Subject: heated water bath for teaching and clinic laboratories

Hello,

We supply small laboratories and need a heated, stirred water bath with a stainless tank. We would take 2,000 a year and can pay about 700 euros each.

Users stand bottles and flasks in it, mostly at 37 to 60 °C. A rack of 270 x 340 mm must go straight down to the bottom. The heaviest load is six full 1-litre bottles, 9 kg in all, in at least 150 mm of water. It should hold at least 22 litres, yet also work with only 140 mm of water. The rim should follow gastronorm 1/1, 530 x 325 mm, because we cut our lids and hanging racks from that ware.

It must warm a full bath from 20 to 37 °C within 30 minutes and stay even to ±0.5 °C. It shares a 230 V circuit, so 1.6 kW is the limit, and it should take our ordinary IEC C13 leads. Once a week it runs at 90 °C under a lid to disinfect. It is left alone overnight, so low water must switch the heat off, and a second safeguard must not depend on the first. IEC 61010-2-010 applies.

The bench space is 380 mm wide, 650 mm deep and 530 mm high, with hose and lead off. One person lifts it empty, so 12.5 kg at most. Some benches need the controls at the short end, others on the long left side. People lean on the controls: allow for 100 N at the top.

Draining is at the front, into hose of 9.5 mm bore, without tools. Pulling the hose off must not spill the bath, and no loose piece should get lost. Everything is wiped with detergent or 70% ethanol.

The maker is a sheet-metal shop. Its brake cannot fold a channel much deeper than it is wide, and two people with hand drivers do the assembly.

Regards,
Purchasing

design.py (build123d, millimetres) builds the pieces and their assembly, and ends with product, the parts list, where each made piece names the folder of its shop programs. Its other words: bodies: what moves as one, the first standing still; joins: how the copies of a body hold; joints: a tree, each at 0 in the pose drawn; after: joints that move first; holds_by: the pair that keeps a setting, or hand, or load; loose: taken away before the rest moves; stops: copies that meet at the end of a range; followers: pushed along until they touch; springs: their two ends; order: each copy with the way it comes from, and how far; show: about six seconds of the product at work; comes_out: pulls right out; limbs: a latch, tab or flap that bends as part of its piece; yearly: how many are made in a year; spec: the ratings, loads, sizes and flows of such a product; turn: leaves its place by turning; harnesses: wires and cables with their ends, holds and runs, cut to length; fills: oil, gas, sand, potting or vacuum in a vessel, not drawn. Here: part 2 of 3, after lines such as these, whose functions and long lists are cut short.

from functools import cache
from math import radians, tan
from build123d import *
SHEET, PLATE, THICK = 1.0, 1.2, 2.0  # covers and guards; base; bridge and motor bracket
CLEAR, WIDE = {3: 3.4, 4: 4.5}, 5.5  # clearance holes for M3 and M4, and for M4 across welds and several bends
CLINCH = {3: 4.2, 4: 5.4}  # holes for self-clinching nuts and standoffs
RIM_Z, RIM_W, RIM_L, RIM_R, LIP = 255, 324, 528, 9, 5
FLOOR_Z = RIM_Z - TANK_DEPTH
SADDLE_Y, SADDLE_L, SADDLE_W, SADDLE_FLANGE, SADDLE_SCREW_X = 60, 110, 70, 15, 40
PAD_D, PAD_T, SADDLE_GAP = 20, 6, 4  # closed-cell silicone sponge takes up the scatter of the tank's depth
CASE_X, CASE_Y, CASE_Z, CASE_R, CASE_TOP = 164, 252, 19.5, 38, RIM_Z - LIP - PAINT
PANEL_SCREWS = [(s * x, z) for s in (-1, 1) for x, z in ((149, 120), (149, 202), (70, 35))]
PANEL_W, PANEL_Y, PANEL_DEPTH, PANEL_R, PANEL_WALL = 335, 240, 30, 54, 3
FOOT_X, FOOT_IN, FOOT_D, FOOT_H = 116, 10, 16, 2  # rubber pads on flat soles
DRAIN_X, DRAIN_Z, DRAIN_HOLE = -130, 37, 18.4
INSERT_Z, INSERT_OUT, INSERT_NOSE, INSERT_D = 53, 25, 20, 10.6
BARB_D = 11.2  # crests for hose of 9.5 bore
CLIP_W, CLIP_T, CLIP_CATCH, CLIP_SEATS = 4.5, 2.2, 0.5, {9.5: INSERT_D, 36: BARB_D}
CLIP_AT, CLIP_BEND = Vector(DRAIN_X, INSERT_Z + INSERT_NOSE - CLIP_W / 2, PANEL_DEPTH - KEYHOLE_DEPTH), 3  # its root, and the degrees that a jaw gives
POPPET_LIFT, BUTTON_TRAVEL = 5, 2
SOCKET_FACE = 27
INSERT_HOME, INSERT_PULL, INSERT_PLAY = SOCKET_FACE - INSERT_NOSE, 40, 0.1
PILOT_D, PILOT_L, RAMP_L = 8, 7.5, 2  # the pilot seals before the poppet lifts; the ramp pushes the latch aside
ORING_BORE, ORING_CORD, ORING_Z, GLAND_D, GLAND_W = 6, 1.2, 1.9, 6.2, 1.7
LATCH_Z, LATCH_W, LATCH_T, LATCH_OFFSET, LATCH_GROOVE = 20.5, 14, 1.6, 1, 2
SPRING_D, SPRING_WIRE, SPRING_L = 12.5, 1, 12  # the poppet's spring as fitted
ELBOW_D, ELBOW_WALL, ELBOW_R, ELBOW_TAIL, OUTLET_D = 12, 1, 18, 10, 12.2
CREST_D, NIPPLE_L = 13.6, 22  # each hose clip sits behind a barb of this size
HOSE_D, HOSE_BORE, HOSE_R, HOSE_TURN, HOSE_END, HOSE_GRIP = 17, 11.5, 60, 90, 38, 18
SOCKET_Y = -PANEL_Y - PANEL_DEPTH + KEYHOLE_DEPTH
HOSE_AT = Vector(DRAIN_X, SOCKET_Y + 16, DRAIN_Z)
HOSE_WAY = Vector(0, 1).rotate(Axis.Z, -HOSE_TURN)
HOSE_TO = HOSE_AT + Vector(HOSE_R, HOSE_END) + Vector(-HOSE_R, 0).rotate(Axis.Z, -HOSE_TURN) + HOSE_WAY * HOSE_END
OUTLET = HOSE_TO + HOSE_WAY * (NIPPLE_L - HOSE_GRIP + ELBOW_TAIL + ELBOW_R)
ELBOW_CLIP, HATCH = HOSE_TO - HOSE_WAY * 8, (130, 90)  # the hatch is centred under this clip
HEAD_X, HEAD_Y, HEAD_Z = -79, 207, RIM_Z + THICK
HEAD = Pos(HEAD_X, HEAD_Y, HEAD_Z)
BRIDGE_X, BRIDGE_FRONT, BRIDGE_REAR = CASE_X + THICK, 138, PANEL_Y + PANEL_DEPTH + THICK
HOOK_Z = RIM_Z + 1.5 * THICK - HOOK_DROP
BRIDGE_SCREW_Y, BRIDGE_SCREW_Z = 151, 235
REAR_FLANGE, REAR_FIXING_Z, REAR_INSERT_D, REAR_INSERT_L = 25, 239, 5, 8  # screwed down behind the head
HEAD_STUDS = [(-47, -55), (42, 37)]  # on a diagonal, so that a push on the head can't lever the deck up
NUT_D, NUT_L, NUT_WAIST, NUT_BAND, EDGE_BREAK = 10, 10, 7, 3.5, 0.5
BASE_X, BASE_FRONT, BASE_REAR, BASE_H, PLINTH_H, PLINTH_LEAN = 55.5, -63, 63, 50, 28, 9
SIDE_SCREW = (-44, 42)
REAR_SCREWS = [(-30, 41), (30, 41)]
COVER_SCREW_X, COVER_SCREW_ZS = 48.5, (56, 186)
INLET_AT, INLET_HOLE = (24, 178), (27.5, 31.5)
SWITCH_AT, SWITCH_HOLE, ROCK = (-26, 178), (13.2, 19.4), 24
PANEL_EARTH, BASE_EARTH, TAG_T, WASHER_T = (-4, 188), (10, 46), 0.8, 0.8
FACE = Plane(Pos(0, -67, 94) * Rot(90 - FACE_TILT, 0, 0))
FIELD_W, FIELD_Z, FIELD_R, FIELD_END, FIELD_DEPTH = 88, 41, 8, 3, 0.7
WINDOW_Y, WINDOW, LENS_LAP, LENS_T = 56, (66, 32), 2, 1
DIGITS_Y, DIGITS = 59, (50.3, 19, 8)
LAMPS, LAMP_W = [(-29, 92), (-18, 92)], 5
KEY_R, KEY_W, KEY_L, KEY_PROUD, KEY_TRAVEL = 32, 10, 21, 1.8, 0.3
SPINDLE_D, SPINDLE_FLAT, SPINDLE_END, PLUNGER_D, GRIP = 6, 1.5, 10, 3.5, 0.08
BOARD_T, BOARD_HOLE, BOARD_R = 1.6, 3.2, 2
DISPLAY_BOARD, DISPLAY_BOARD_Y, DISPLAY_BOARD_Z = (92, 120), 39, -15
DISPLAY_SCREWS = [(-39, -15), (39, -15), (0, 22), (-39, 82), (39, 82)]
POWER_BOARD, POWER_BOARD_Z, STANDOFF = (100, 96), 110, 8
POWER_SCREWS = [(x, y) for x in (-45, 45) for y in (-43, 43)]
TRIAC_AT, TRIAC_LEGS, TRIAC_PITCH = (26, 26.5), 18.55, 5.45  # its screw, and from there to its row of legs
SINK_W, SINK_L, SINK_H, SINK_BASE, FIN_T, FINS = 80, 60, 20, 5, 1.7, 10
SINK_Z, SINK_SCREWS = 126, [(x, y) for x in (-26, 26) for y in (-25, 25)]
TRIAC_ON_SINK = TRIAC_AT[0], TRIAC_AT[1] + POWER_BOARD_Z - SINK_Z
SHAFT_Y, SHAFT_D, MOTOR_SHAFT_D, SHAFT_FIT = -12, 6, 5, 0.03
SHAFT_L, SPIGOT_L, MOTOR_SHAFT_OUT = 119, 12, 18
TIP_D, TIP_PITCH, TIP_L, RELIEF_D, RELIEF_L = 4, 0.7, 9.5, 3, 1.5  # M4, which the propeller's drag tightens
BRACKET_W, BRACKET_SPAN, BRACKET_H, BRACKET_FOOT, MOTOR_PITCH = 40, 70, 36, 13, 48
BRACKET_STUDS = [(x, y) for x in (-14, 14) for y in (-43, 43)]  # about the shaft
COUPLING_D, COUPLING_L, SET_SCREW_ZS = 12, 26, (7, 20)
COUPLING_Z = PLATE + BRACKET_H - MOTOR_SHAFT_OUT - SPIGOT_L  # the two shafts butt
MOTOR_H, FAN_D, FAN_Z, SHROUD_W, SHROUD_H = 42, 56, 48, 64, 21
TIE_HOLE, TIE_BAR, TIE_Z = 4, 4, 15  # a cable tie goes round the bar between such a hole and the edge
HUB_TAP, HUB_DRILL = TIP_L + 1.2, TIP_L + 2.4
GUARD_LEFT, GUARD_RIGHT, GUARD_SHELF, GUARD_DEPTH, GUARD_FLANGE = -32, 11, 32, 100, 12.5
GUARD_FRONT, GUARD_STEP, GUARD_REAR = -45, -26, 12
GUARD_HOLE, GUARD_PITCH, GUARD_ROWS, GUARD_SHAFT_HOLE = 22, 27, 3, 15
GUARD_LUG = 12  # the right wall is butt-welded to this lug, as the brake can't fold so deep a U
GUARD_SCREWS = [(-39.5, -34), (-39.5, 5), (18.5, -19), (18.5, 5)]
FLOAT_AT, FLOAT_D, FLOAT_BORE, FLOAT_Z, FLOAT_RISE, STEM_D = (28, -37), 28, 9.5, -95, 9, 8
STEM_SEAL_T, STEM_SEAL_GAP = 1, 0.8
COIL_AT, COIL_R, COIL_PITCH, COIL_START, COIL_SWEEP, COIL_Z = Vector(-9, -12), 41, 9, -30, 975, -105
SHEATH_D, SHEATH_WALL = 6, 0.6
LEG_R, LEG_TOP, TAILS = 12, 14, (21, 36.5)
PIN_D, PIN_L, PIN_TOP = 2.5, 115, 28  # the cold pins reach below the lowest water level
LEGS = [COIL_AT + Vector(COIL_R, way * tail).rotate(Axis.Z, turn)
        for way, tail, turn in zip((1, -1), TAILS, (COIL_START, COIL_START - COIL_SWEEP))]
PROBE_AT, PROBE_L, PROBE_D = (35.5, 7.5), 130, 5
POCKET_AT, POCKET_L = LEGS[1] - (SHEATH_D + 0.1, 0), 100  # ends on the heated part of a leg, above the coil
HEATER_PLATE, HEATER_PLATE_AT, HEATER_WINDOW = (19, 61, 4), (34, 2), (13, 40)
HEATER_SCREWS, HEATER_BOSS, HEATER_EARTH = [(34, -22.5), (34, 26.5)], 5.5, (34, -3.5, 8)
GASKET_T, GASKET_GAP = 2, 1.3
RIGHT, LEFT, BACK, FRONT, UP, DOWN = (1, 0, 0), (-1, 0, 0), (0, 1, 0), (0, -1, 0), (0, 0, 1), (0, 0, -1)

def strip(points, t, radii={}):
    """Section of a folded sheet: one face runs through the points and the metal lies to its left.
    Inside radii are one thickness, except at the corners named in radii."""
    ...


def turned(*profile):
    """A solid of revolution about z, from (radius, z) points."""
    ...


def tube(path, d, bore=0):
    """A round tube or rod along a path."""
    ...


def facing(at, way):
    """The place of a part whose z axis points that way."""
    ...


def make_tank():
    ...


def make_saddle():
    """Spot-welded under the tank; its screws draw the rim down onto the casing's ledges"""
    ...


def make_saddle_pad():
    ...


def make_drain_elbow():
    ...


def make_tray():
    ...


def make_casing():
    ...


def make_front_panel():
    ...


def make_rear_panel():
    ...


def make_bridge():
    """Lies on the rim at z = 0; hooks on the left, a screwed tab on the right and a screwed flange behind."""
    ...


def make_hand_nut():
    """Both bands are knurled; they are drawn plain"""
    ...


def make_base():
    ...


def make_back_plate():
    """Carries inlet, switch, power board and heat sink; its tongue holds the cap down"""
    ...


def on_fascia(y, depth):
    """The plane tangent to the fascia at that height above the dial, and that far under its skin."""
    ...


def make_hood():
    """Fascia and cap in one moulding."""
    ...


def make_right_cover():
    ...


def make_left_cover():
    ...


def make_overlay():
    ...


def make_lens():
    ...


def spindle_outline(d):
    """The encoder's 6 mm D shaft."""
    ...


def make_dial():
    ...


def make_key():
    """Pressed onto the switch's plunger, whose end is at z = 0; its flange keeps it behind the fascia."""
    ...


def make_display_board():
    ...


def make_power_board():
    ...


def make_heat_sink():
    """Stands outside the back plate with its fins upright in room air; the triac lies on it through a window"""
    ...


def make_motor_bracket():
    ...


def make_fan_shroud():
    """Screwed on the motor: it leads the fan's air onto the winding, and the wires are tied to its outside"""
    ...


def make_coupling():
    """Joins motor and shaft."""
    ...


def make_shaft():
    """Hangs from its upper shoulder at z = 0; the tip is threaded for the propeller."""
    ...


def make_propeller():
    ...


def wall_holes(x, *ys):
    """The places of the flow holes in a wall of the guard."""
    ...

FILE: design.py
def make_guard():
    t, low, middle = SHEET, -GUARD_DEPTH, (GUARD_FRONT + GUARD_REAR) / 2
    left_wall = [(GUARD_LEFT, low), (GUARD_LEFT, 0), (GUARD_LEFT - GUARD_FLANGE, 0)]
    with BuildPart() as guard:
        with BuildSketch(Plane.XZ.offset(-GUARD_STEP)):  # behind: the lug
            add(strip([(GUARD_RIGHT, low + GUARD_LUG), (GUARD_RIGHT, low), *left_wall], t))
        extrude(amount=GUARD_STEP - GUARD_REAR)
        with BuildSketch(Plane.XZ.offset(-GUARD_STEP)):  # in front: a shelf under the float
            add(strip([(GUARD_SHELF, low), *left_wall], t))
        extrude(amount=GUARD_STEP - GUARD_FRONT)
        with BuildSketch(Plane.XY.offset(low)):
            with Locations((0, SHAFT_Y)):
                Circle(GUARD_SHAFT_HOLE / 2)
            with Locations((GUARD_RIGHT - 2 * t, GUARD_STEP)):  # bend relief
                Rectangle(GUARD_SHELF, 1.5 * t, align=(Align.MIN, Align.MAX))
        extrude(amount=-t, mode=Mode.SUBTRACT)
        with Locations(wall_holes(GUARD_LEFT, middle - GUARD_PITCH / 2, middle + GUARD_PITCH / 2)):
            Hole(GUARD_HOLE / 2, t)
        with Locations(GUARD_SCREWS[:2]):
            Hole(CLEAR[3] / 2, t)
    return guard.part


def make_guard_stay():
    t, x = SHEET, GUARD_RIGHT
    with BuildPart() as stay:
        with BuildSketch(Plane.XZ.offset(-GUARD_STEP)):
            add(strip([(x + GUARD_FLANGE, 0), (x, 0), (x, GUARD_LUG - GUARD_DEPTH)], t))
        extrude(amount=GUARD_STEP - GUARD_REAR)
        with Locations(wall_holes(x, (GUARD_STEP + GUARD_REAR) / 2)[:-1]):
            Hole(GUARD_HOLE / 2)
        with Locations(GUARD_SCREWS[2:]):
            Hole(CLEAR[3] / 2)
    return stay.part


def make_heater_gasket():
    """Closed-cell silicone sponge between the heater's plate and the base"""
    with BuildPart() as gasket:
        with BuildSketch():
            with Locations(HEATER_PLATE_AT):
                SlotOverall(HEATER_PLATE[1], HEATER_PLATE[0], rotation=90)
                RectangleRounded(*HEATER_WINDOW, SHEATH_D / 2, mode=Mode.SUBTRACT)
            SlotCenterPoint(HEATER_PLATE_AT, HEATER_SCREWS[0], HEATER_BOSS + 0.4, mode=Mode.SUBTRACT)
        extrude(amount=GASKET_T)
    return gasket.part


# ---------------------------------------------------------------- bought parts

def ring(bore, d, start, end):
    return turned((bore / 2, start), (d / 2, start), (d / 2, end), (bore / 2, end))


def hexagon(flats, start, end, bore=0):
    with BuildPart() as nut:
        with BuildSketch(Plane.XY.offset(start)):
            RegularPolygon(flats / 2, 6, major_radius=False)
            if bore:
                Circle(bore / 2, mode=Mode.SUBTRACT)
        extrude(amount=end - start)
    return nut.part


def pan_screw(d, length):
    """ISO 7045, or a pointed screw for plastics."""
    r, high = {3: (2.8, 2.4), 4: (4, 3.1), 2.9: (2.75, 2.4), 3.5: (3.3, 2.9)}[d]
    tip, point = (0.38 * d, 0.12 * d) if d in CLEAR else (0.1 * d, 0.8 * d)
    with BuildPart() as screw:
        add(turned((0, -length), (tip, -length), (d / 2, point - length), (d / 2, 0), (r, 0), (r, high), (0, high)))
        fillet(screw.edges().filter_by(GeomType.CIRCLE).sort_by(Axis.Z)[-1], high / 2)
        with Locations((0, 0, high)), PolarLocations(0, 2, angular_range=180):
            Box(0.9 * d, 0.2 * d, high, mode=Mode.SUBTRACT)
    return screw.part


def make_set_screw():
    with BuildPart() as screw:
        add(turned((0, -4), (1.15, -4), (1.5, -3.65), (1.5, 0), (0, 0)))
        add(hexagon(1.5, -1.5, 0), mode=Mode.SUBTRACT)
    return screw.part


def make_hose():
    with BuildLine() as path:
        lead = Line((0, 0), (0, HOSE_END))
        bow = JernArc(lead @ 1, lead % 1, HOSE_R, -HOSE_TURN)
        Line(bow @ 1, HOSE_TO - HOSE_AT)
    return tube(path.wire(), HOSE_D, HOSE_BORE)


def make_hose_nipple():
    r, bore = ELBOW_D / 2, ELBOW_D / 2 - ELBOW_WALL
    return turned((bore, 0), (r, 0), (r, NIPPLE_L - 6), (CREST_D / 2, NIPPLE_L - 6), (bore + 0.5, NIPPLE_L), (bore, NIPPLE_L))


def make_hose_clip():
    with BuildPart() as clip:
        add(ring(HOSE_D - 0.8, HOSE_D + 0.8, -3.5, 3.5))
        with Locations((HOSE_D / 2 + 1.5, 0)):
            Box(3.4, 5, 7)
    return clip.part


def make_drain_socket():
    """Panel face at z = 0; behind it an M18 x 1.5 thread and a barb."""
    mouth, bore, step = INSERT_D / 2 + INSERT_PLAY, PILOT_D / 2 + INSERT_PLAY, INSERT_HOME + PILOT_L
    with BuildPart() as socket:
        add(turned((4.5, -34), (5.5, -34), (CREST_D / 2, -28), (5.9, -28), (5.9, -16), (9, -16), (9, 0), (15, 0), (15, 14), (13.5, 15.5),
                   (10, 15.5), (10, SOCKET_FACE - 1), (9, SOCKET_FACE), (6, SOCKET_FACE), (mouth, SOCKET_FACE - 0.6),
                   (mouth, step + RAMP_L), (bore, step), (bore, 5), (6.8, 5), (6.8, -SPRING_L), (4.5, -SPRING_L)))
        with Locations((0, 0, 8)), PolarLocations(15.5, 6):  # spanner flats
            Box(4, 20, 16, mode=Mode.SUBTRACT)
        with Locations((0, 10, 21)):
            Box(9.4, 8, 4.4, mode=Mode.SUBTRACT)
        with BuildSketch(Plane.XY.offset(LATCH_Z)):  # the latch's slot
            SlotCenterPoint((0, mouth), (0, LATCH_OFFSET - BUTTON_TRAVEL), LATCH_W + INSERT_PLAY)
        extrude(amount=(LATCH_T + INSERT_PLAY) / 2, both=True, mode=Mode.SUBTRACT)
    return socket.part


def make_poppet():
    """Its spring bears on the vanes' shoulders at z = 0, and the insert on their ends."""
    tail, end = POPPET_LIFT - SPRING_L, INSERT_HOME + POPPET_LIFT
    with BuildPart() as poppet:
        with PolarLocations(0, 2, angular_range=180):  # guide vanes
            Box(14, 1, 30)
        add(turned((0, tail), (5.1, tail), (5.1, 0), (6.7, 0), (6.7, 2), (4, 5), (4, end), (0, end)), mode=Mode.INTERSECT)
        add(ring(0, 9.6, 2, 5))
    return poppet.part


def make_release_button():
    """Its latch rings the bore, and the lower edge springs up into the insert's groove; that spring is left undrawn"""
    with BuildPart() as button:
        with BuildSketch(Plane.XY.offset(LATCH_Z)):
            with Locations((0, (LATCH_OFFSET + BUTTON_TRAVEL) / 2)):
                SlotCenterToCenter(BUTTON_TRAVEL - LATCH_OFFSET, LATCH_W, rotation=90)
                SlotCenterToCenter(BUTTON_TRAVEL - LATCH_OFFSET, INSERT_D + 2 * INSERT_PLAY, rotation=90, mode=Mode.SUBTRACT)
        extrude(amount=LATCH_T / 2, both=True)
        with Locations((0, 10.5, 21)):
            Box(9.3, 5, 4.3)
        with Locations((0, 13.6, 21.5)):
            Box(12, 1.2, 9)
    return button.part


def make_drain_insert():
    """Nose at z = 0 with seal and latch grooves; the barb takes hose of 9.5 bore."""
    r, collar = INSERT_D / 2, INSERT_NOSE + 2
    barbs = [point for k in range(3) for point in ((4.8, collar + 4 + 5 * k), (BARB_D / 2, collar + 4 + 5 * k))]
    with BuildPart() as insert:
        add(turned((2.6, 0), (PILOT_D / 2, 0), (PILOT_D / 2, PILOT_L), (r, PILOT_L + RAMP_L), (r, INSERT_NOSE),
                   (7.5, INSERT_NOSE), (7.5, collar), (4.8, collar), *barbs, (4.8, collar + 19), (3.2, collar + 19)))
        for d, z, width in ((GLAND_D, ORING_Z, GLAND_W), (INSERT_D - 2 * LATCH_OFFSET, LATCH_Z - INSERT_HOME, LATCH_GROOVE)):
            add(ring(d, INSERT_D + 1, z - width / 2, z + width / 2), mode=Mode.SUBTRACT)
    return insert.part


def make_stator():
    """C-frame shaded-pole motor, standing on its two M4 pillars; the upper bearing's bracket is tapped alike."""
    with BuildPart() as motor:
        with Locations((-9, 0, 22)):
            Box(62, 60, 20)
        with Locations((-36, 0, 22)):
            Box(24, 32, 34)
        with Locations((0, 0, 22)):
            Box(18, MOTOR_PITCH + 8, 40)
        with GridLocations(0, MOTOR_PITCH, 1, 2):
            add(ring(0, 8, 0, 12))
            with Locations((0, 0, 0), (0, 0, MOTOR_H)):
                Hole(2, 10)
        Hole(MOTOR_SHAFT_D / 2 + 0.01)
    return motor.part


def make_fan():
    with BuildPart() as fan:
        with Locations((0, 0, 5)), PolarLocations(FAN_D / 4 + 2, 5):
            Box(FAN_D / 2, 16, 1, rotation=(30, 0, 0))
        add(ring(0, FAN_D, 0, 10), mode=Mode.INTERSECT)
        add(ring(0, 16, 0, 10))
        add(ring(0, 9, -4, 0))  # collar with its clamping ring
        Hole((MOTOR_SHAFT_D - SHAFT_FIT - GRIP) / 2)
    return fan.part


def make_float_stem():
    r, top = STEM_D / 2, FLOAT_Z + FLOAT_D + FLOAT_RISE
    with BuildPart() as stem:
        add(ring(0, STEM_D, FLOAT_Z - 3, 9))
        add(hexagon(12, -6, -STEM_SEAL_GAP))
        add(ring(r, 12, top, top + 3))
        add(ring(r, 12, FLOAT_Z - 2, FLOAT_Z))
    return stem.part


def make_float():
    with BuildPart() as shell:
        add(ring(0, FLOAT_D, 0, FLOAT_D))
        fillet(shell.edges().filter_by(GeomType.CIRCLE), 7)
        add(ring(0, FLOAT_D + 1, FLOAT_D / 2 - 0.5, FLOAT_D / 2 + 0.5))
        Hole(FLOAT_BORE / 2)
    return shell.part


def make_shaft_seal():
    """V-ring VA-6, fitted 3 long: it turns with the shaft, throws off water, and its lip runs on z = 0."""
    return turned((2.75, -3), (4.75, -3), (4.75, -1.4), (3.6, -1.2), (5.1, -0.2), (4.8, 0.1), (2.75, -0.9))


def heater_path(top):
    """Down one leg, round the coil and up the other leg."""
    drop = COIL_PITCH * COIL_SWEEP / 360
    coil = Pos(COIL_AT + (0, 0, COIL_Z - drop)) * Rot(0, 0, COIL_START - COIL_SWEEP) * Edge.make_helix(COIL_PITCH, drop, COIL_R)
    with BuildLine() as path:
        for leg, end in zip(LEGS, (coil @ 1, coil @ 0)):
            FilletPolyline(leg + (0, 0, top), leg + (0, 0, end.Z), end, radius=LEG_R)
        add(coil)
    return path.wire()


def make_heater_sheath():
    """The cut-out's pocket is brazed along a leg, where the heated length first runs dry."""
    with BuildPart() as sheath:
        add(tube(heater_path(LEG_TOP), SHEATH_D, SHEATH_D - 2 * SHEATH_WALL))
        with Locations(POCKET_AT - (0, 0, POCKET_L)):
            add(ring(0, SHEATH_D, 0, POCKET_L))
            with Locations((SHEATH_D / 2 + 0.05, 0, 11)):
                Box(1, 3, 20)
            add(ring(0, PROBE_D + 0.1, 0.5, POCKET_L), mode=Mode.SUBTRACT)
    return sheath.part


def make_heater_plate():
    """The heater's flange, with its earth stud; two bosses bear on the base and set the gasket's squeeze."""
    x, y, seat = HEATER_EARTH
    with BuildPart() as plate:
        with BuildSketch(Plane((*HEATER_PLATE_AT, -GASKET_GAP))):
            SlotOverall(HEATER_PLATE[1], HEATER_PLATE[0], rotation=90)
        extrude(amount=-HEATER_PLATE[2])
        with Locations(HEATER_SCREWS):
            add(ring(0, HEATER_BOSS, -GASKET_GAP, 0))
        with Locations((x, y)):
            add(turned((0, -GASKET_GAP), (4, -GASKET_GAP), (4, seat), (2, seat), (2, seat + 7), (0, seat + 7)))
        for places, d in (([*LEGS, POCKET_AT], SHEATH_D), ([PROBE_AT], 6), (HEATER_SCREWS, 3)):
            with Locations(places):
                Hole(d / 2)
    return plate.part


def make_cold_pin():
    """Ends at z = 0 in a 4.8 blade."""
    with BuildPart() as pin:
        add(ring(0, PIN_D, -PIN_L, -7))
        Box(0.8, 4.8, 8, align=(Align.CENTER, Align.CENTER, Align.MAX))
    return pin.part


def make_control_probe():
    """Screwed in from above, with its hexagon on z = 0."""
    r, tip, neck = PROBE_D / 2, -PROBE_L, -HEATER_PLATE[2]
    with BuildPart() as sensor:
        add(turned((0, tip), (1.2, tip), (r, tip + 8), (r, neck), (3, neck), (3, 0), (0, 0)))
        add(hexagon(8, 0, 7))
    return sensor.part


def snap_in(hole, flange, depth, tabs):
    """The body of a panel unit: flange on z = 0, a sprung barb at each end, and blade terminals."""
    with BuildPart() as unit:
        Box(hole[0] + flange, hole[1] + flange, 2, align=(Align.CENTER, Align.CENTER, Align.MIN))
        Box(hole[0] - 0.2, hole[1] - 0.2, depth, align=(Align.CENTER, Align.CENTER, Align.MAX))
        with BuildSketch(Plane.YZ):
            with Locations((0, -SHEET - 0.05)):
                Trapezoid(hole[1] + 1, 4, 80, rotation=180, align=(Align.CENTER, Align.MIN))
        extrude(amount=3, both=True)
        with Locations([(x, y, -depth - 3.5) for x, y in tabs]):
            Box(0.8, 4.8, 7)
    return unit.part


INLET_TABS, INLET_DEPTH = {"L": (-8, -8), "N": (8, 0), "PE": (0, 9)}, 18
SWITCH_TABS, SWITCH_DEPTH = {"L": (-3.8, 5), "N": (3.8, 5), "LS": (-3.8, -5), "NS": (3.8, -5)}, 13


def make_inlet():
    """IEC 60320 C14: pins 4 x 2, 14 apart, the earth pin 4 off and longer; the fuse drawer lies below."""
    with BuildPart() as inlet:
        add(snap_in(INLET_HOLE, 3, INLET_DEPTH, INLET_TABS.values()))
        with BuildSketch(Plane((0, 5, 2))) as mouth:
            Rectangle(24.4, 16.4)
            chamfer(mouth.vertices().group_by(Axis.Y)[-1], 4.5)
        extrude(amount=-17, mode=Mode.SUBTRACT)
        for x, y, length in ((-7, 3, 12), (7, 3, 12), (0, 7, 15)):
            with Locations((x, y, length / 2 - 15)):
                Box(2, 4, length)
        with Locations((0, -10, 2)):
            Box(24, 8, 1.6)
    return inlet.part


def make_switch_body():
    with BuildPart() as body:
        add(snap_in(SWITCH_HOLE, 2, SWITCH_DEPTH, SWITCH_TABS.values()))
        Box(10.4, 17, 10, mode=Mode.SUBTRACT)
        Cylinder(1.05, 12.2, rotation=(0, 90, 0), mode=Mode.SUBTRACT)
    return body.part


def make_rocker():
    with BuildPart() as rocker:
        with BuildSketch(Plane.YZ):
            Polygon((-7, -2), (7, -2), (7.5, 4.5), (0, 3.5), (-7.5, 4.5), align=None)
        extrude(amount=5.1, both=True)
        Cylinder(1, 12, rotation=(0, 90, 0))
    return rocker.part


def make_encoder():
    with BuildPart() as body:
        Box(12, 12, 6.5, align=(Align.CENTER, Align.CENTER, Align.MIN))
        add(ring(0, 7.5, 0, 13))
        add(ring(0, SPINDLE_D + 0.05, 2, 13), mode=Mode.SUBTRACT)
    return body.part


def make_spindle():
    with BuildPart() as spindle:
        add(ring(0, SPINDLE_D, DISPLAY_BOARD_Z + 2, -1))
        with BuildSketch(Plane.XY.offset(-1)):
            add(spindle_outline(SPINDLE_D))
        extrude(amount=SPINDLE_END + 1)
    return spindle.part


def make_key_switch():
    with BuildPart() as body:
        Box(6, 6, 3.6, align=(Align.CENTER, Align.CENTER, Align.MIN))
        add(ring(0, PLUNGER_D + 0.05, 1 - KEY_TRAVEL, 4), mode=Mode.SUBTRACT)
    return body.part


def make_display():
    """Four digits of seven bars, 14.2 high."""
    with BuildPart() as display:
        Box(*DIGITS, align=(Align.CENTER, Align.CENTER, Align.MIN))
        with BuildSketch(Plane.XY.offset(DIGITS[2])):
            with GridLocations(12.7, 0, 4, 1):
                with GridLocations(0, 6.4, 1, 3):
                    Rectangle(4.8, 1.3)
                with GridLocations(6.6, 6.4, 2, 2):
                    Rectangle(1.3, 5.4)
        extrude(amount=-0.3, mode=Mode.SUBTRACT)
    return display.part


def make_lamp():
    with BuildPart() as lamp:
        with Locations((0, 0, 7.2)):
            Box(LAMP_W, LAMP_W, 7)
        add(ring(0, 4.5, 0, 3.7))
    return lamp.part


def make_triac():
    """TO-218 with an insulated tab, lying on z = 0 about its screw hole; its flat legs end round"""
    with BuildPart() as triac:
        with Locations((0, -5.7, 0.75)):
            Box(15.2, 20.4, 1.5)
        with Locations((0, -10, 2.3)):
            Box(15.2, 11.8, 4.6)
        Hole(2)
        with GridLocations(TRIAC_PITCH, 0, 3, 1):
            with Locations((0, 1.5 - TRIAC_LEGS, 3.1)):
                Box(1.2, 3.6, 0.6)
            with Locations((0, -TRIAC_LEGS)):
                add(ring(0, 1.4, 3.1, STANDOFF + BOARD_T + 1))
    return triac.part


# ---------------------------------------------------------------- places

FRONT_PANEL = Plane.XZ.offset(PANEL_Y).location
SOCKET = Pos(DRAIN_X, SOCKET_Y, DRAIN_Z) * Plane.XZ.location
PARKED = Pos(DRAIN_X, -PANEL_Y - INSERT_OUT, INSERT_Z)
TO_HOME = (SOCKET * Pos(0, 0, INSERT_HOME)).position - PARKED.position
INSERT_SWING = Pos(PARKED.position + (TO_HOME + TO_HOME.rotate(Axis.X, 90)) / 2)  # a quarter turn about this takes the insert from clip to socket
JAWS = {name: (side, Pos(CLIP_AT) * Pos(side * (INSERT_D + CLIP_T) / 2, 0)) for name, side in (("left jaw", -1), ("right jaw", 1))}
FASCIA = HEAD * FACE.location
DISPLAY = FASCIA * Pos(0, 0, DISPLAY_BOARD_Z)  # the board's parts side
OUTSIDE_REAR = BASE_REAR + SHEET
POWER = HEAD * Pos(0, OUTSIDE_REAR - STANDOFF - BOARD_T, POWER_BOARD_Z) * Plane.XZ.location  # the board's parts side
SINK = HEAD * Pos(0, OUTSIDE_REAR, SINK_Z) * Plane.XZ.location
TRIAC = SINK * Pos(*TRIAC_ON_SINK)
STIRRER = HEAD * Pos(0, SHAFT_Y, 0)
MOTOR = STIRRER * Pos(0, 0, PLATE + BRACKET_H)
INLET, SWITCH = [HEAD * Plane((x, OUTSIDE_REAR, z), x_dir=LEFT, z_dir=BACK).location for x, z in (INLET_AT, SWITCH_AT)]
EARTHS = [HEAD * Pos(*BASE_EARTH, PLATE), HEAD * facing((PANEL_EARTH[0], BASE_REAR, PANEL_EARTH[1]), FRONT), HEAD * Pos(*HEATER_EARTH)]
KEYS = [FASCIA * Rot(0, 0, turn) * Pos(KEY_R, 0, 0) for turn in (180, 0)]
SADDLE_Z = CASE_Z + SHEET + SADDLE_GAP
SADDLE_SCREWS = [(x, y) for y in (-SADDLE_Y, SADDLE_Y) for x in (-SADDLE_SCREW_X, SADDLE_SCREW_X)]
COVER_SCREWS = [(s * COVER_SCREW_X, z) for s in (-1, 1) for z in COVER_SCREW_ZS]

if __name__ == "__main__":
    m3, m4 = pan_screw(3, 6), pan_screw(4, 8)
    panel_screw, board_screw, set_screw = pan_screw(3.5, 13), pan_screw(2.9, 9.5), make_set_screw()
    clinch_m3 = turned((1.5, -0.9), (2.1, -0.9), (2.1, 0), (3.15, 0), (3.15, 1.5), (1.5, 1.5))
    clinch_m4 = turned((2, -0.9), (2.7, -0.9), (2.7, 0), (3.95, 0), (3.95, 2), (2, 2))
    stud_m3, stud_m4, standoff = ring(0, 3, 0, 8), ring(0, 4, 0, 12), ring(3, CLINCH[3], 0, STANDOFF)
    nut_m3, nut_m4, washer, insert = hexagon(5.5, 0, 2.4, 3) + turned((1.5, 2.4), (2.6, 2.4), (2.2, 4), (1.5, 4)), hexagon(7, 0, 3.2, 4), ring(4.3, 8, 0, WASHER_T), ring(3, 4, -3, 0)
    saddle, hose_clip, hand_nut, key, key_switch = make_saddle(), make_hose_clip(), make_hand_nut(), make_key(), make_key_switch()
    cold_pin, plunger, bore = make_cold_pin(), ring(0, PLUNGER_D, DISPLAY_BOARD_Z + 1, 0), SHEATH_D / 2 - SHEATH_WALL - 0.03
    end_seal = turned((PIN_D / 2 + 0.03, -5), (bore, -5), (bore, 0), (SHEATH_D / 2, 0), (SHEATH_D / 2, 5), (PIN_D / 2 + 0.03, 5))
    pad, foot = make_saddle_pad(), turned((0, -FOOT_H), (FOOT_D / 2 - 1.3, -FOOT_H), (FOOT_D / 2, 0), (0, 0))
    assembly = Compound(children=[
        Location() * make_casing(),  # Casing-1
        FRONT_PANEL * make_front_panel(),  # Front panel-1
        Rot(0, 0, 180) * FRONT_PANEL * make_rear_panel(),  # Rear panel-1
        *[facing((x, s * (CASE_Y - SHEET), z), (0, -s, 0)) * panel_screw for s in (-1, 1) for x, z in PANEL_SCREWS],  # Panel screw
        *[Pos(a * FOOT_X, b * (PANEL_Y + FOOT_IN), FOOT_H) * foot for b in (-1, 1) for a in (-1, 1)],  # Foot
        facing((HEAD_X, PANEL_Y + PANEL_DEPTH, REAR_FIXING_Z), BACK) * ring(4, REAR_INSERT_D, -REAR_INSERT_L, 0),  # Panel insert-1
        Pos(0, 0, RIM_Z) * make_tank(),  # Tank-1
        *[Pos(0, y, SADDLE_Z) * saddle for y in (-SADDLE_Y, SADDLE_Y)],  # Saddle
        *[Pos(x, y, SADDLE_Z - (SADDLE_GAP + PAD_T) / 2) * pad for x, y in SADDLE_SCREWS],  # Saddle pad
        *[Pos(x, y, SADDLE_Z + SHEET) * clinch_m4 for x, y in SADDLE_SCREWS],  # Clinch nut M4
        facing((CASE_X - SHEET, BRIDGE_SCREW_Y, BRIDGE_SCREW_Z), LEFT) * clinch_m4,  # Clinch nut M4-5
        *[facing((x, y, CASE_Z), DOWN) * ring(4.3, 9, 0, WASHER_T) for x, y in SADDLE_SCREWS],  # Washer M4
        *[facing((x, y, CASE_Z - WASHER_T), DOWN) * pan_screw(4, 12) for x, y in SADDLE_SCREWS],  # Tank screw
        facing((BRIDGE_X, BRIDGE_SCREW_Y, BRIDGE_SCREW_Z), RIGHT) * m4,  # Screw M4-1
        facing((HEAD_X, BRIDGE_REAR, REAR_FIXING_Z), BACK) * m4,  # Screw M4-2
        Pos(OUTLET.X, OUTLET.Y, FLOOR_Z) * Rot(0, 0, -HOSE_TURN) * make_drain_elbow(),  # Drain elbow-1
        facing(HOSE_TO + HOSE_WAY * (NIPPLE_L - HOSE_GRIP), -HOSE_WAY) * make_hose_nipple(),  # Hose nipple-1
        Pos(HOSE_AT) * make_hose(),  # Drain hose-1
        *[Plane(at, x_dir=DOWN, z_dir=way).location * hose_clip for at, way in ((HOSE_AT + (0, 7, 0), BACK), (ELBOW_CLIP, HOSE_WAY))],  # Hose clip
        SOCKET * make_drain_socket(),  # Drain socket-1
        SOCKET * make_poppet(),  # Drain poppet-1
        SOCKET * Pos(0, 0, -SPRING_L) * ring(SPRING_D - 2 * SPRING_WIRE, SPRING_D, 0, SPRING_L),  # Poppet spring-1
        SOCKET * make_release_button(),  # Release button-1
        SOCKET * Pos(0, 0, -PANEL_WALL) * hexagon(22, -5, 0, 18),  # Socket nut-1
        PARKED * make_drain_insert(),  # Drain insert-1
        PARKED * Pos(0, 0, ORING_Z) * Torus((ORING_BORE + ORING_CORD) / 2, ORING_CORD / 2),  # Insert O-ring-1
        Pos(0, 0, FLOOR_Z) * make_tray(),  # Tray-1
        Pos(0, 0, RIM_Z) * make_bridge(),  # Bridge-1
        HEAD * make_base(),  # Base-1
        *[HEAD * facing((x, y, PLATE), DOWN) * ring(0, 4, 0, 8) for x, y in HEAD_STUDS],  # Head stud
        *[HEAD * facing((x, y, -THICK), DOWN) * hand_nut for x, y in HEAD_STUDS],  # Hand nut
        *[place * Pos(0, 0, -t) * stud_m4 for place, t in zip(EARTHS, (PLATE, SHEET))],  # Earth stud
        *[place * Pos(0, 0, TAG_T) * washer for place in EARTHS],  # Earth washer
        *[place * Pos(0, 0, TAG_T + WASHER_T) * nut_m4 for place in EARTHS],  # Earth nut
        *[HEAD * Pos(x, y, PLATE) * clinch_m3 for x, y in GUARD_SCREWS],  # Clinch nut M3
        *[HEAD * facing((x, BASE_REAR - PLATE, z), FRONT) * clinch_m3 for x, z in REAR_SCREWS],  # Clinch nut M3
        *[HEAD * facing((x, BASE_REAR, z), FRONT) * clinch_m3 for x, z in COVER_SCREWS],  # Clinch nut M3
        *[STIRRER * Pos(x, y, 0) * stud_m3 for x, y in BRACKET_STUDS],  # Bracket stud
        *[STIRRER * Pos(x, y, PLATE + THICK) * nut_m3 for x, y in BRACKET_STUDS],  # Nut M3
        STIRRER * Pos(0, 0, PLATE) * make_motor_bracket(),  # Motor bracket-1
        MOTOR * make_stator(),  # Motor-1
        MOTOR * ring(0, MOTOR_SHAFT_D - SHAFT_FIT, -MOTOR_SHAFT_OUT, 60),  # Motor shaft-1
        *[MOTOR * facing((0, s * MOTOR_PITCH / 2, -THICK), DOWN) * m4 for s in (-1, 1)],  # Screw M4
        MOTOR * Pos(0, 0, MOTOR_H) * make_fan_shroud(),  # Fan shroud-1
        *[MOTOR * Pos(0, s * MOTOR_PITCH / 2, MOTOR_H + SHEET) * m4 for s in (-1, 1)],  # Screw M4
        MOTOR * Pos(0, 0, FAN_Z) * make_fan(),  # Fan wheel-1
        STIRRER * Pos(0, 0, COUPLING_Z) * make_coupling(),  # Coupling-1
        *[STIRRER * facing(((MOTOR_SHAFT_D - SHAFT_FIT) / 2 + 4, 0, COUPLING_Z + z), RIGHT) * set_screw for z in SET_SCREW_ZS],  # Set screw
        STIRRER * Pos(0, 0, COUPLING_Z) * make_shaft(),  # Shaft-1
        STIRRER * make_shaft_seal(),  # Shaft seal-1
        STIRRER * Pos(0, 0, COUPLING_Z - SHAFT_L) * make_propeller(),  # Propeller-1
        HEAD * make_guard(),  # Guard-1
        HEAD * make_guard_stay(),  # Guard stay-1
        *[HEAD * facing((x, y, -SHEET), DOWN) * m3 for x, y in GUARD_SCREWS],  # Screw M3
        HEAD * Pos(*FLOAT_AT) * make_float_stem(),  # Float switch-1
        HEAD * Pos(*FLOAT_AT, FLOAT_Z) * make_float(),  # Float-1
        HEAD * Pos(*FLOAT_AT, PLATE) * hexagon(13, 0, 4, STEM_D),  # Float nut-1
        HEAD * Pos(*FLOAT_AT, -STEM_SEAL_GAP) * ring(STEM_D, 12, 0, STEM_SEAL_T),  # Float seal-1
        HEAD * Pos(0, 0, -(GASKET_T + GASKET_GAP) / 2) * make_heater_gasket(),  # Heater gasket-1
        HEAD * make_heater_plate(),  # Heater plate-1
        HEAD * make_heater_sheath(),  # Heater sheath-1
        HEAD * tube(heater_path(PIN_TOP - PIN_L), PIN_D),  # Heating element-1
        *[HEAD * Pos(leg.X, leg.Y, PIN_TOP) * cold_pin for leg in LEGS],  # Cold pin
        *[HEAD * Pos(leg.X, leg.Y, LEG_TOP) * end_seal for leg in LEGS],  # End bead
        *[HEAD * Pos(x, y, PLATE) * m3 for x, y in HEATER_SCREWS],  # Screw M3
        HEAD * Pos(*PROBE_AT, -GASKET_GAP) * make_control_probe(),  # Control probe-1
        HEAD * Pos(POCKET_AT) * ring(0, PROBE_D, 0.5 - POCKET_L, 0.5),  # Cut-out probe-1
        HEAD * make_back_plate(),  # Back plate-1
        *[HEAD * facing((x, OUTSIDE_REAR, z), BACK) * m3 for x, z in REAR_SCREWS],  # Screw M3
        INLET * make_inlet(),  # Mains inlet-1
        SWITCH * make_switch_body(),  # Mains switch-1
        SWITCH * Rot(-ROCK / 2, 0, 0) * make_rocker(),  # Rocker-1
        *[POWER * Pos(x, y, -BOARD_T - STANDOFF) * standoff for x, y in POWER_SCREWS],  # Standoff
        POWER * Pos(0, 0, -BOARD_T) * make_power_board(),  # Power board-1
        *[POWER * Pos(x, y, 0) * m3 for x, y in POWER_SCREWS],  # Screw M3
        SINK * make_heat_sink(),  # Heat sink-1
        *[SINK * Pos(x, y, SHEET) * m3 for x, y in SINK_SCREWS],  # Screw M3
        TRIAC * make_triac(),  # Triac-1
        TRIAC * Pos(0, 0, 1.5) * ring(3.2, 7, 0, 0.5),  # Wave washer-1
        TRIAC * Pos(0, 0, 2) * pan_screw(3, 8),  # Triac screw-1
        HEAD * make_hood(),  # Hood-1
        *[HEAD * facing((s * (BASE_X - PLATE - 0.05), *SIDE_SCREW), (s, 0, 0)) * insert for s in (-1, 1)],  # Threaded insert
        FASCIA * make_overlay(),  # Overlay-1
        HEAD * on_fascia(WINDOW_Y, FIELD_DEPTH + LENS_T + 0.15).location * make_lens(),  # Lens-1
        DISPLAY * Pos(0, 0, -BOARD_T) * make_display_board(),  # Display board-1
        *[DISPLAY * facing((x, y, -BOARD_T), DOWN) * board_screw for x, y in DISPLAY_SCREWS],  # Board screw
        DISPLAY * Pos(0, DIGITS_Y, 0) * make_display(),  # Display-1
        DISPLAY * Pos(*LAMPS[0]) * make_lamp(),  # Alarm lamp-1
        DISPLAY * Pos(*LAMPS[1]) * make_lamp(),  # Heating lamp-1
        DISPLAY * make_encoder(),  # Encoder-1
        FASCIA * make_spindle(),  # Encoder shaft-1
        FASCIA * make_dial(),  # Dial-1
        FASCIA * ring(9.45, 10.2, 4.2, 6.2),  # Knob clip-1
        *[place * Pos(0, 0, DISPLAY_BOARD_Z) * key_switch for place in KEYS],  # Key switch
        *[place * plunger for place in KEYS],  # Key plunger
        *[place * key for place in KEYS],  # Key
        HEAD * make_left_cover(),  # Left cover-1
        HEAD * make_right_cover(),  # Right cover-1
        *[HEAD * facing((x, OUTSIDE_REAR + SHEET, z), BACK) * m3 for x, z in COVER_SCREWS],  # Screw M3
        *[HEAD * facing((s * (BASE_X + SHEET), *SIDE_SCREW), (s, 0, 0)) * m3 for s in (-1, 1)],  # Screw M3
    ])


# ---------------------------------------------------------------- product

def spot(place, x=0, y=0, z=0):
    """A point of a placed part, in the product's frame."""
    return [round(v, 3) for v in (place * Pos(x, y, z)).position]


def copies(name, first, last):
    return [f"{name}-{k}" for k in range(first, last + 1)]


def put(names, way, travel):
    return {"put": [names] if isinstance(names, str) else names, "from": list(way), "travel": travel}


def group(name, first, *steps):
    return {"group": name, "steps": [{"put": [first] if isinstance(first, str) else first}, *steps]}


def thread(male, d, pitch, start, end):
    return {"male": male, "d": d, "pitch": pitch, "from": list(start), "to": list(end)}


OUT, IN = FACE.z_dir, -FACE.z_dir
STEEL, BRIGHT, GREY, DARK, PALE = "stainless steel", "polished stainless steel", "#9c9d9c paint", "#4d5150 plastic", "#c9c9c6 plastic"

MADE = {
    "Casing": ("galvanised steel DX51D", GREY), "Front panel": ("PC-ABS", DARK), "Rear panel": ("PC-ABS", DARK),
    "Tank": ("stainless steel 304", STEEL), "Saddle": ("stainless steel 304", STEEL), "Saddle pad": ("foam", "grey rubber"),
    "Drain elbow": ("stainless steel 304", STEEL), "Tray": ("stainless steel 304", STEEL),
    "Bridge": ("stainless steel 304", BRIGHT), "Base": ("stainless steel 304", BRIGHT),
    "Hand nut": ("stainless steel 303", STEEL), "Motor bracket": ("stainless steel 304", STEEL),
    "Coupling": ("stainless steel 303", STEEL), "Shaft": ("stainless steel 316", STEEL),
    "Propeller": ("PVDF", "black plastic"), "Guard": ("stainless steel 304", STEEL), "Guard stay": ("stainless steel 304", STEEL),
    "Heater gasket": ("foam", "grey rubber"), "Fan shroud": ("aluminium 5052-H32", "aluminium"),
    "Back plate": ("stainless steel 304", STEEL), "Heat sink": ("aluminium 6063-T6", "black anodised aluminium"),
    "Power board": ("FR4", "green"), "Display board": ("FR4", "green"),
    "Hood": ("PC-ABS V0", DARK), "Overlay": ("polyester film", "#2f3033 plastic"), "Lens": ("PC", "dark grey clear"),
    "Dial": ("ABS", DARK), "Key": ("ABS", PALE),
    "Left cover": ("galvanised steel DX51D", GREY), "Right cover": ("galvanised steel DX51D", GREY),
}
FASTENERS = {
    "Screw M3": "ISO7045 M3x6", "Screw M4": "ISO7045 M4x8", "Triac screw": "ISO7045 M3x8", "Set screw": "ISO4026 M3x4",
    "Tank screw": "ISO7045 M4x12", "Washer M4": "ISO7089 M4",
    "Panel screw": "TAPPING 3.5x13", "Board screw": "TAPPING 2.9x9.5", "Clinch nut M3": "CLINCH M3", "Clinch nut M4": "CLINCH M4",
    "Head stud": "STUD M4x8", "Earth stud": "STUD M4x12", "Bracket stud": "STUD M3x8", "Standoff": "STANDOFF M3x8",
    "Nut M3": "ISO10511 M3", "Wave washer": "DIN137 M3", "Earth nut": "ISO4032 M4", "Float nut": "ISO4035 M8",
}
UNITS = {  # what is sold: its material, and the finish and grams of each of its parts
    "valved quick coupling socket, panel mount, EPDM seals, poppet spring 9.5 to 19 N, latch 12 N": ("PP", {
        "Drain socket": ("#a3a3a0 plastic", 16), "Drain poppet": ("black plastic", 1), "Poppet spring": (STEEL, 1), "Release button": (PALE, 1)}),
    "toothed lock washer DIN 6798 A, M4": ("stainless steel 304", {"Earth washer": (STEEL, 0.3)}),
    "panel nut M18 x 1.5": ("PP", {"Socket nut": (PALE, 2)}),
    "quick coupling insert with EPDM O-ring, barb for 9.5 mm hose": ("PP", {"Drain insert": (PALE, 3), "Insert O-ring": ("black rubber", 0.1)}),
    "weld-on hose nipple, 12 mm": ("stainless steel 316", {"Hose nipple": (STEEL, 6)}),
    "silicone hose 11.5 x 17": ("silicone", {"Drain hose": ("white rubber", 12)}),
    "stainless ear clip 17": ("stainless steel 304", {"Hose clip": (STEEL, 3)}),
    "shaded-pole motor 230 V 18 W 2600 rpm, impedance protected": ("steel", {"Motor": ("zinc steel", 620), "Motor shaft": ("steel", 12)}),
    "fan wheel 56, bore 5, with clamping ring": ("PA6", {"Fan wheel": ("black plastic", 5)}),
    "reed float switch M8, 0.5 A, magnet float 28 x 28, closes after 3 mm of rise": ("stainless steel 316", {"Float switch": (STEEL, 22), "Float": (BRIGHT, 9)}),
    "sealing washer 8 x 12 x 1, EPDM": ("rubber EPDM", {"Float seal": ("black rubber", 0.1)}),
    "V-ring VA-6, EPDM": ("rubber EPDM", {"Shaft seal": ("black rubber", 0.1)}),
    "tubular immersion heater 230 V 1300 W, compacted magnesia, coiled, with brazed flange, probe pocket and earth stud": ("stainless steel 316L", {
        "Heater sheath": (STEEL, 85), "Heater plate": (STEEL, 35), "Heating element": ("steel", 6), "Cold pin": (STEEL, 4), "End bead": ("white ceramic", 1)}),
    "Pt1000 temperature probe 5 x 130, M6 x 0.75": ("stainless steel 316", {"Control probe": (STEEL, 14)}),
    "thermal cut-out probe 130 C, normally closed, 5 x 100, senses at its tip": ("stainless steel 316", {"Cut-out probe": (STEEL, 8)}),
    "mains inlet IEC 60320 C14, snap-in, with fuse T8 A": ("PA6 V0", {"Mains inlet": ("black plastic", 16)}),
    "rocker switch, 2 poles, 250 V 10 A, snap-in, 5 N": ("PA6 V0", {"Mains switch": ("black plastic", 5), "Rocker": ("black plastic", 1)}),
    "triac BTA26-600BW, insulated tab, loss 5 W": ("epoxy", {"Triac": ("black plastic", 5)}),
    "LED display, 4 digits 14.2 mm, blue, 0.1 W": ("epoxy", {"Display": ("black plastic", 8)}),
    "LED 5 x 5 red on spacer": ("epoxy", {"Alarm lamp": ("#4a1a1a plastic", 0.4)}),
    "LED 5 x 5 orange on spacer": ("epoxy", {"Heating lamp": ("#45301a plastic", 0.4)}),
    "rotary encoder EC11, 24 detents, 15 N mm": ("zinc", {"Encoder": ("zinc steel", 4), "Encoder shaft": ("aluminium", 2)}),
    "knob clip 9.5, spring steel": ("spring steel", {"Knob clip": ("blackened steel", 0.2)}),
    "tactile switch 6 x 6 x 15, 2.6 N": ("PA6", {"Key switch": ("black plastic", 0.3), "Key plunger": ("black plastic", 0.2)}),
}
THREADS = {
    "Hand nut": [thread(False, 4, 0.7, (0, 0, 0), (0, 0, NUT_L))],
    "Coupling": [thread(False, 3, 0.5, (COUPLING_D / 2, 0, z), (MOTOR_SHAFT_D / 2, 0, z)) for z in SET_SCREW_ZS],
    "Heat sink": [thread(False, 3, 0.5, (*at, 0), (*at, -SINK_BASE)) for at in (*SINK_SCREWS, TRIAC_ON_SINK)],
    "Shaft": [thread(True, TIP_D, TIP_PITCH, (0, 0, -SHAFT_L - RELIEF_L), (0, 0, -SHAFT_L - TIP_L))],
    "Propeller": [thread(False, TIP_D, TIP_PITCH, (0, 0, 0), (0, 0, -HUB_TAP))],
    "Heater plate": [thread(False, d, pitch, (*at, top), (*at, -GASKET_GAP - HEATER_PLATE[2]))
                     for places, d, pitch, top in (([PROBE_AT], 6, 0.75, -GASKET_GAP), (HEATER_SCREWS, 3, 0.5, 0)) for at in places]
                    + [thread(True, 4, 0.7, HEATER_EARTH, Vector(HEATER_EARTH) + (0, 0, 7))],
    "Motor": [thread(False, 4, 0.7, (0, s * MOTOR_PITCH / 2, z), (0, s * MOTOR_PITCH / 2, z + 9)) for s in (-1, 1) for z in (0, MOTOR_H - 9)],
    "Control probe": [thread(True, 6, 0.75, (0, 0, 0), (0, 0, -HEATER_PLATE[2]))],
    "Float switch": [thread(True, STEM_D, 1.25, (0, 0, 0), (0, 0, 9))],
    "Drain socket": [thread(True, 18, 1.5, (0, 0, 0), (0, 0, -16))],
    "Socket nut": [thread(False, 18, 1.5, (0, 0, 0), (0, 0, -5))],
}
pieces = {name: {"folder": name.lower().replace(" ", "_"), "material": material, "finish": finish} for name, (material, finish) in MADE.items()}
pieces |= {name: {"bought": size, "material": "stainless steel 304", "finish": STEEL} for name, size in FASTENERS.items()}
pieces |= {name: {"bought": unit, "material": material, "finish": finish, "grams": grams}
           for unit, (material, parts) in UNITS.items() for name, (finish, grams) in parts.items()}
for name in ("Clinch nut M3", "Clinch nut M4", "Head stud", "Earth stud", "Bracket stud", "Standoff"):
    pieces[name]["material"] = "stainless steel 17-4PH"  # harder than the sheet that they are pressed into
pieces |= {"Threaded insert": {"bought": "INSERT M3x3"}, "Panel insert": {"bought": "INSERT M4x8"}, "Foot": {"bought": f"FOOT {FOOT_D}x{FOOT_H}"}}
pieces["Heating element"]["material"] = "nichrome"
pieces["End bead"]["material"] = "steatite"
pieces["Insert O-ring"]["material"] = "rubber EPDM"
pieces["Poppet spring"]["material"] = "stainless spring steel 301"
pieces["Drain hose"]["flexible"] = True
pieces["Display"]["inside"] = "#4a5cff plastic"
for name, threads in THREADS.items():
    pieces[name]["threads"] = threads

joins = [
    *[[name, "Tank-1", "weld"] for name in ("Saddle-1", "Saddle-2", "Drain elbow-1")],  # spot welds; TIG round the elbow
    *[[f"Clinch nut M4-{k + 1}", host, "press"] for k, host in enumerate(("Saddle-1", "Saddle-1", "Saddle-2", "Saddle-2", "Casing-1"))],
    *[[name, "Base-1", "press"] for name in (*copies("Clinch nut M3", 1, 6), *copies("Head stud", 1, 2), *copies("Bracket stud", 1, 4), "Earth stud-1")],
    *[[name, "Back plate-1", "press"] for name in (*copies("Clinch nut M3", 7, 10), *copies("Standoff", 1, 4), "Earth stud-2")],
    *[[name, "Back plate-1", "snap"] for name in ("Mains inlet-1", "Mains switch-1")],
    *[[name, "Drain hose-1", "clamp"] for name in copies("Hose clip", 1, 2)],
    ["Drain hose-1", "Hose nipple-1", "press"], ["Drain hose-1", "Drain socket-1", "press"],  # stretched on, and squeezed a fifth by the clips
    ["Guard stay-1", "Guard-1", "weld"], ["Hose nipple-1", "Drain elbow-1", "weld"],  # TIG butt seams, which leave no crevice
    *[[f"Foot-{k + 1}", ("Front panel-1", "Rear panel-1")[k // 2], "glue"] for k in range(4)],  # self-adhesive
    *[[f"Saddle pad-{k + 1}", f"Saddle-{k // 2 + 1}", "glue"] for k in range(4)],  # self-adhesive
    ["Cut-out probe-1", "Heater sheath-1", "glue"],  # bedded in its pocket in heat-conducting silicone
    *[[name, host, "glue"] for names, host in ((copies("Set screw", 1, 2), "Coupling-1"), (copies("Screw M4", 3, 6), "Motor-1"), (copies("Screw M3", 13, 16), "Heat sink-1"),
                                               ([*copies("Screw M3", 5, 6), "Control probe-1"], "Heater plate-1")) for name in names],  # thread locker
    *[[f"Tank screw-{k}", f"Clinch nut M4-{k}", "glue"] for k in range(1, 5)],  # thread locker
    ["Shaft seal-1", "Shaft-1", "press"], ["Fan wheel-1", "Motor shaft-1", "press"],  # stretched on; under a clamping ring
    *[[name, "Hood-1", "press"] for name in copies("Threaded insert", 1, 2)], ["Panel insert-1", "Rear panel-1", "press"],  # knurled, and melted in hot
    *[[f"Key-{k}", f"Key plunger-{k}", "press"] for k in (1, 2)],
    ["Lens-1", "Hood-1", "glue"], ["Overlay-1", "Hood-1", "glue"],
    *[[name, "Display board-1", "solder"] for name in ("Display-1", "Alarm lamp-1", "Heating lamp-1", "Encoder-1", *copies("Key switch", 1, 2))],
    ["Triac-1", "Power board-1", "solder"],
    ["Dial-1", "Encoder shaft-1", "press"], ["Knob clip-1", "Dial-1", "clamp"],
]

order = [
    {"put": ["Casing-1"]},
    put("Clinch nut M4-5", LEFT, 10),
    group("front", "Front panel-1", put(["Drain socket-1", "Drain poppet-1", "Poppet spring-1", "Release button-1"], FRONT, 60), put("Socket nut-1", BACK, 40),
          put("Drain hose-1", BACK, 25), {"put": ["Hose clip-1"], "along": "Drain hose-1"}),
    put("@front", FRONT, 110), put(copies("Panel screw", 1, 6), BACK, 20),
    group("rear", "Rear panel-1", put("Panel insert-1", BACK, 15)),
    put("@rear", BACK, 30), put(copies("Panel screw", 7, 12), FRONT, 20), put(copies("Foot", 1, 4), DOWN, 10),
    group("front saddle", "Saddle-1", put(copies("Clinch nut M4", 1, 2), UP, 50)),
    group("rear saddle", "Saddle-2", put(copies("Clinch nut M4", 3, 4), UP, 50)),
    group("outlet", "Drain elbow-1", put("Hose nipple-1", -HOSE_WAY, 20)),
    group("tank", "Tank-1", put("@outlet", DOWN, 20), put("@front saddle", DOWN, 20), put("@rear saddle", DOWN, 20),
          put(copies("Saddle pad", 1, 4), DOWN, 10)),
    put("@tank", UP, 250), put(copies("Washer M4", 1, 4), DOWN, 10), put(copies("Tank screw", 1, 4), DOWN, 15),
    {"put": ["Hose clip-2"], "along": "Drain hose-1"},  # the hose swings aside on its bow for the tank, and is pushed on and clipped through the hatch
    group("stirrer", ["Motor-1", "Motor shaft-1"], put("Fan shroud-1", UP, 30), put(copies("Screw M4", 5, 6), UP, 30), put("Fan wheel-1", UP, 30),
          put("Motor bracket-1", DOWN, 30), put(copies("Screw M4", 3, 4), DOWN, 50),
          put("Coupling-1", DOWN, 40), put("Shaft-1", DOWN, 20), put(copies("Set screw", 1, 2), RIGHT, 20)),
    group("heater", ["Heater sheath-1", "Heater plate-1", "Heating element-1", *copies("Cold pin", 1, 2), *copies("End bead", 1, 2)],
          put("Control probe-1", UP, 170), put("Cut-out probe-1", UP, 150), put("Heater gasket-1", UP, 40)),
    group("guard", "Guard-1", put("Guard stay-1", RIGHT, 30)),
    group("back", "Back plate-1", put(copies("Clinch nut M3", 7, 10), FRONT, 10), put([*copies("Standoff", 1, 4), "Earth stud-2"], BACK, 20),
          put("Heat sink-1", BACK, 20), put(copies("Screw M3", 13, 16), FRONT, 15),
          put("Triac-1", FRONT, 20), put("Wave washer-1", FRONT, 15), put("Triac screw-1", FRONT, 20),  # on heat-conducting paste
          put("Mains inlet-1", BACK, 35), put(["Mains switch-1", "Rocker-1"], BACK, 30), put("Power board-1", FRONT, 30), put(copies("Screw M3", 9, 12), FRONT, 35)),
    group("display", "Display board-1", put(["Display-1", "Alarm lamp-1", "Heating lamp-1"], OUT, 20), put(["Encoder-1", "Encoder shaft-1"], OUT, 20),
          put(["Key switch-1", "Key plunger-1"], OUT, 20), put(["Key switch-2", "Key plunger-2"], OUT, 20), put(copies("Key", 1, 2), OUT, 20)),
    group("dial", "Dial-1", put("Knob clip-1", IN, 10)),
    group("hood", "Hood-1", put("Threaded insert-1", LEFT, 15), put("Threaded insert-2", RIGHT, 15), put("Lens-1", OUT, 10), put("Overlay-1", OUT, 10),
          put("@display", IN, 170), put(copies("Board screw", 1, 5), IN, 20), put("@dial", OUT, 20)),
    group("float", ["Float switch-1", "Float-1"], put("Float seal-1", UP, 15)),
    group("head", "Base-1", put([*copies("Clinch nut M3", 1, 4), *copies("Head stud", 1, 2)], UP, 60), put(copies("Clinch nut M3", 5, 6), FRONT, 10),
          put([*copies("Bracket stud", 1, 4), "Earth stud-1"], DOWN, 20),
          put("@float", DOWN, 20), put("Float nut-1", UP, 60),
          {"put": ["@guard"], "path": [[0, 0, -15], [-90, 0, 0]]}, put(copies("Screw M3", 1, 4), DOWN, 12),
          {"put": ["@heater"], "path": [[0, 0, -45], [0, 20, 0], [0, 0, -100]]}, put(copies("Screw M3", 5, 6), UP, 60),
          put("@stirrer", UP, 180), put(copies("Nut M3", 1, 4), UP, 15), put("Shaft seal-1", DOWN, 140), put("Propeller-1", DOWN, 30),
          put("@back", BACK, 50), put(copies("Screw M3", 7, 8), BACK, 12),
          *[{"put": [f"Earth {name}-{k}"], "path": [[0, 0, BASE_H], [70, 0, 0]]} for k in (1, 3) for name in ("washer", "nut")],
          put("Earth washer-2", FRONT, 15), put("Earth nut-2", FRONT, 15),
          put("@hood", OUT, 170), put(["Left cover-1", "Right cover-1"], BACK, 150),
          put(copies("Screw M3", 17, 20), BACK, 12), put("Screw M3-21", LEFT, 12), put("Screw M3-22", RIGHT, 12),
          {"put": ["Bridge-1"], "path": [[0, 0, -20], [-2.3, 0, 0], [0, 0, -140]]},
          put(copies("Hand nut", 1, 2), DOWN, 15)),  # the user too works these with head and bridge lifted off and inverted
    put("Tray-1", UP, 220),
    {"put": ["@head"], "turn": {"at": [SHEET / 2 - CASE_X, HEAD_Y, HOOK_Z], "axis": FRONT, "angle": 22}, "path": [[-6, 0, -2.4], [0, 0, 20], [-20, -15, 0], [0, 0, 150]]},
    put("Screw M4-1", RIGHT, 15), put("Screw M4-2", BACK, 15),
    put(["Drain insert-1", "Insert O-ring-1"], FRONT, 25),
]


def inside(x, y, z):
    return spot(HEAD, x, y, z)


def blades(copy, place, tabs, depth, *names):
    """Push-on terminals on a panel unit's blades."""
    pins = {name: spot(place, *tabs[name], -depth - 7) for name in names}
    return {"on": copy, "by": "spade 4.8", "at": [sum(v) / len(pins) for v in zip(*pins.values())], "out": FRONT, "pins": pins}


def leads(copy, at, out):
    return {"on": copy, "by": "lead", "at": at, "out": out, "row": BACK, "pitch": 2}


def header(board, ref):
    return {"board": f"{board} board-1", "ref": ref, "keyed": "by the housing's colour"}


def shroud_tie(side, end, bundle):
    """A tie at the front or rear end of the shroud's left or right wall."""
    at = spot(MOTOR, side * (SHROUD_W + bundle) / 2, end * (SHROUD_W / 2 - 3 * SHEET - TIE_BAR / 2), MOTOR_H + TIE_Z)
    return {"tie": "Fan shroud-1", "at": at, "along": UP}
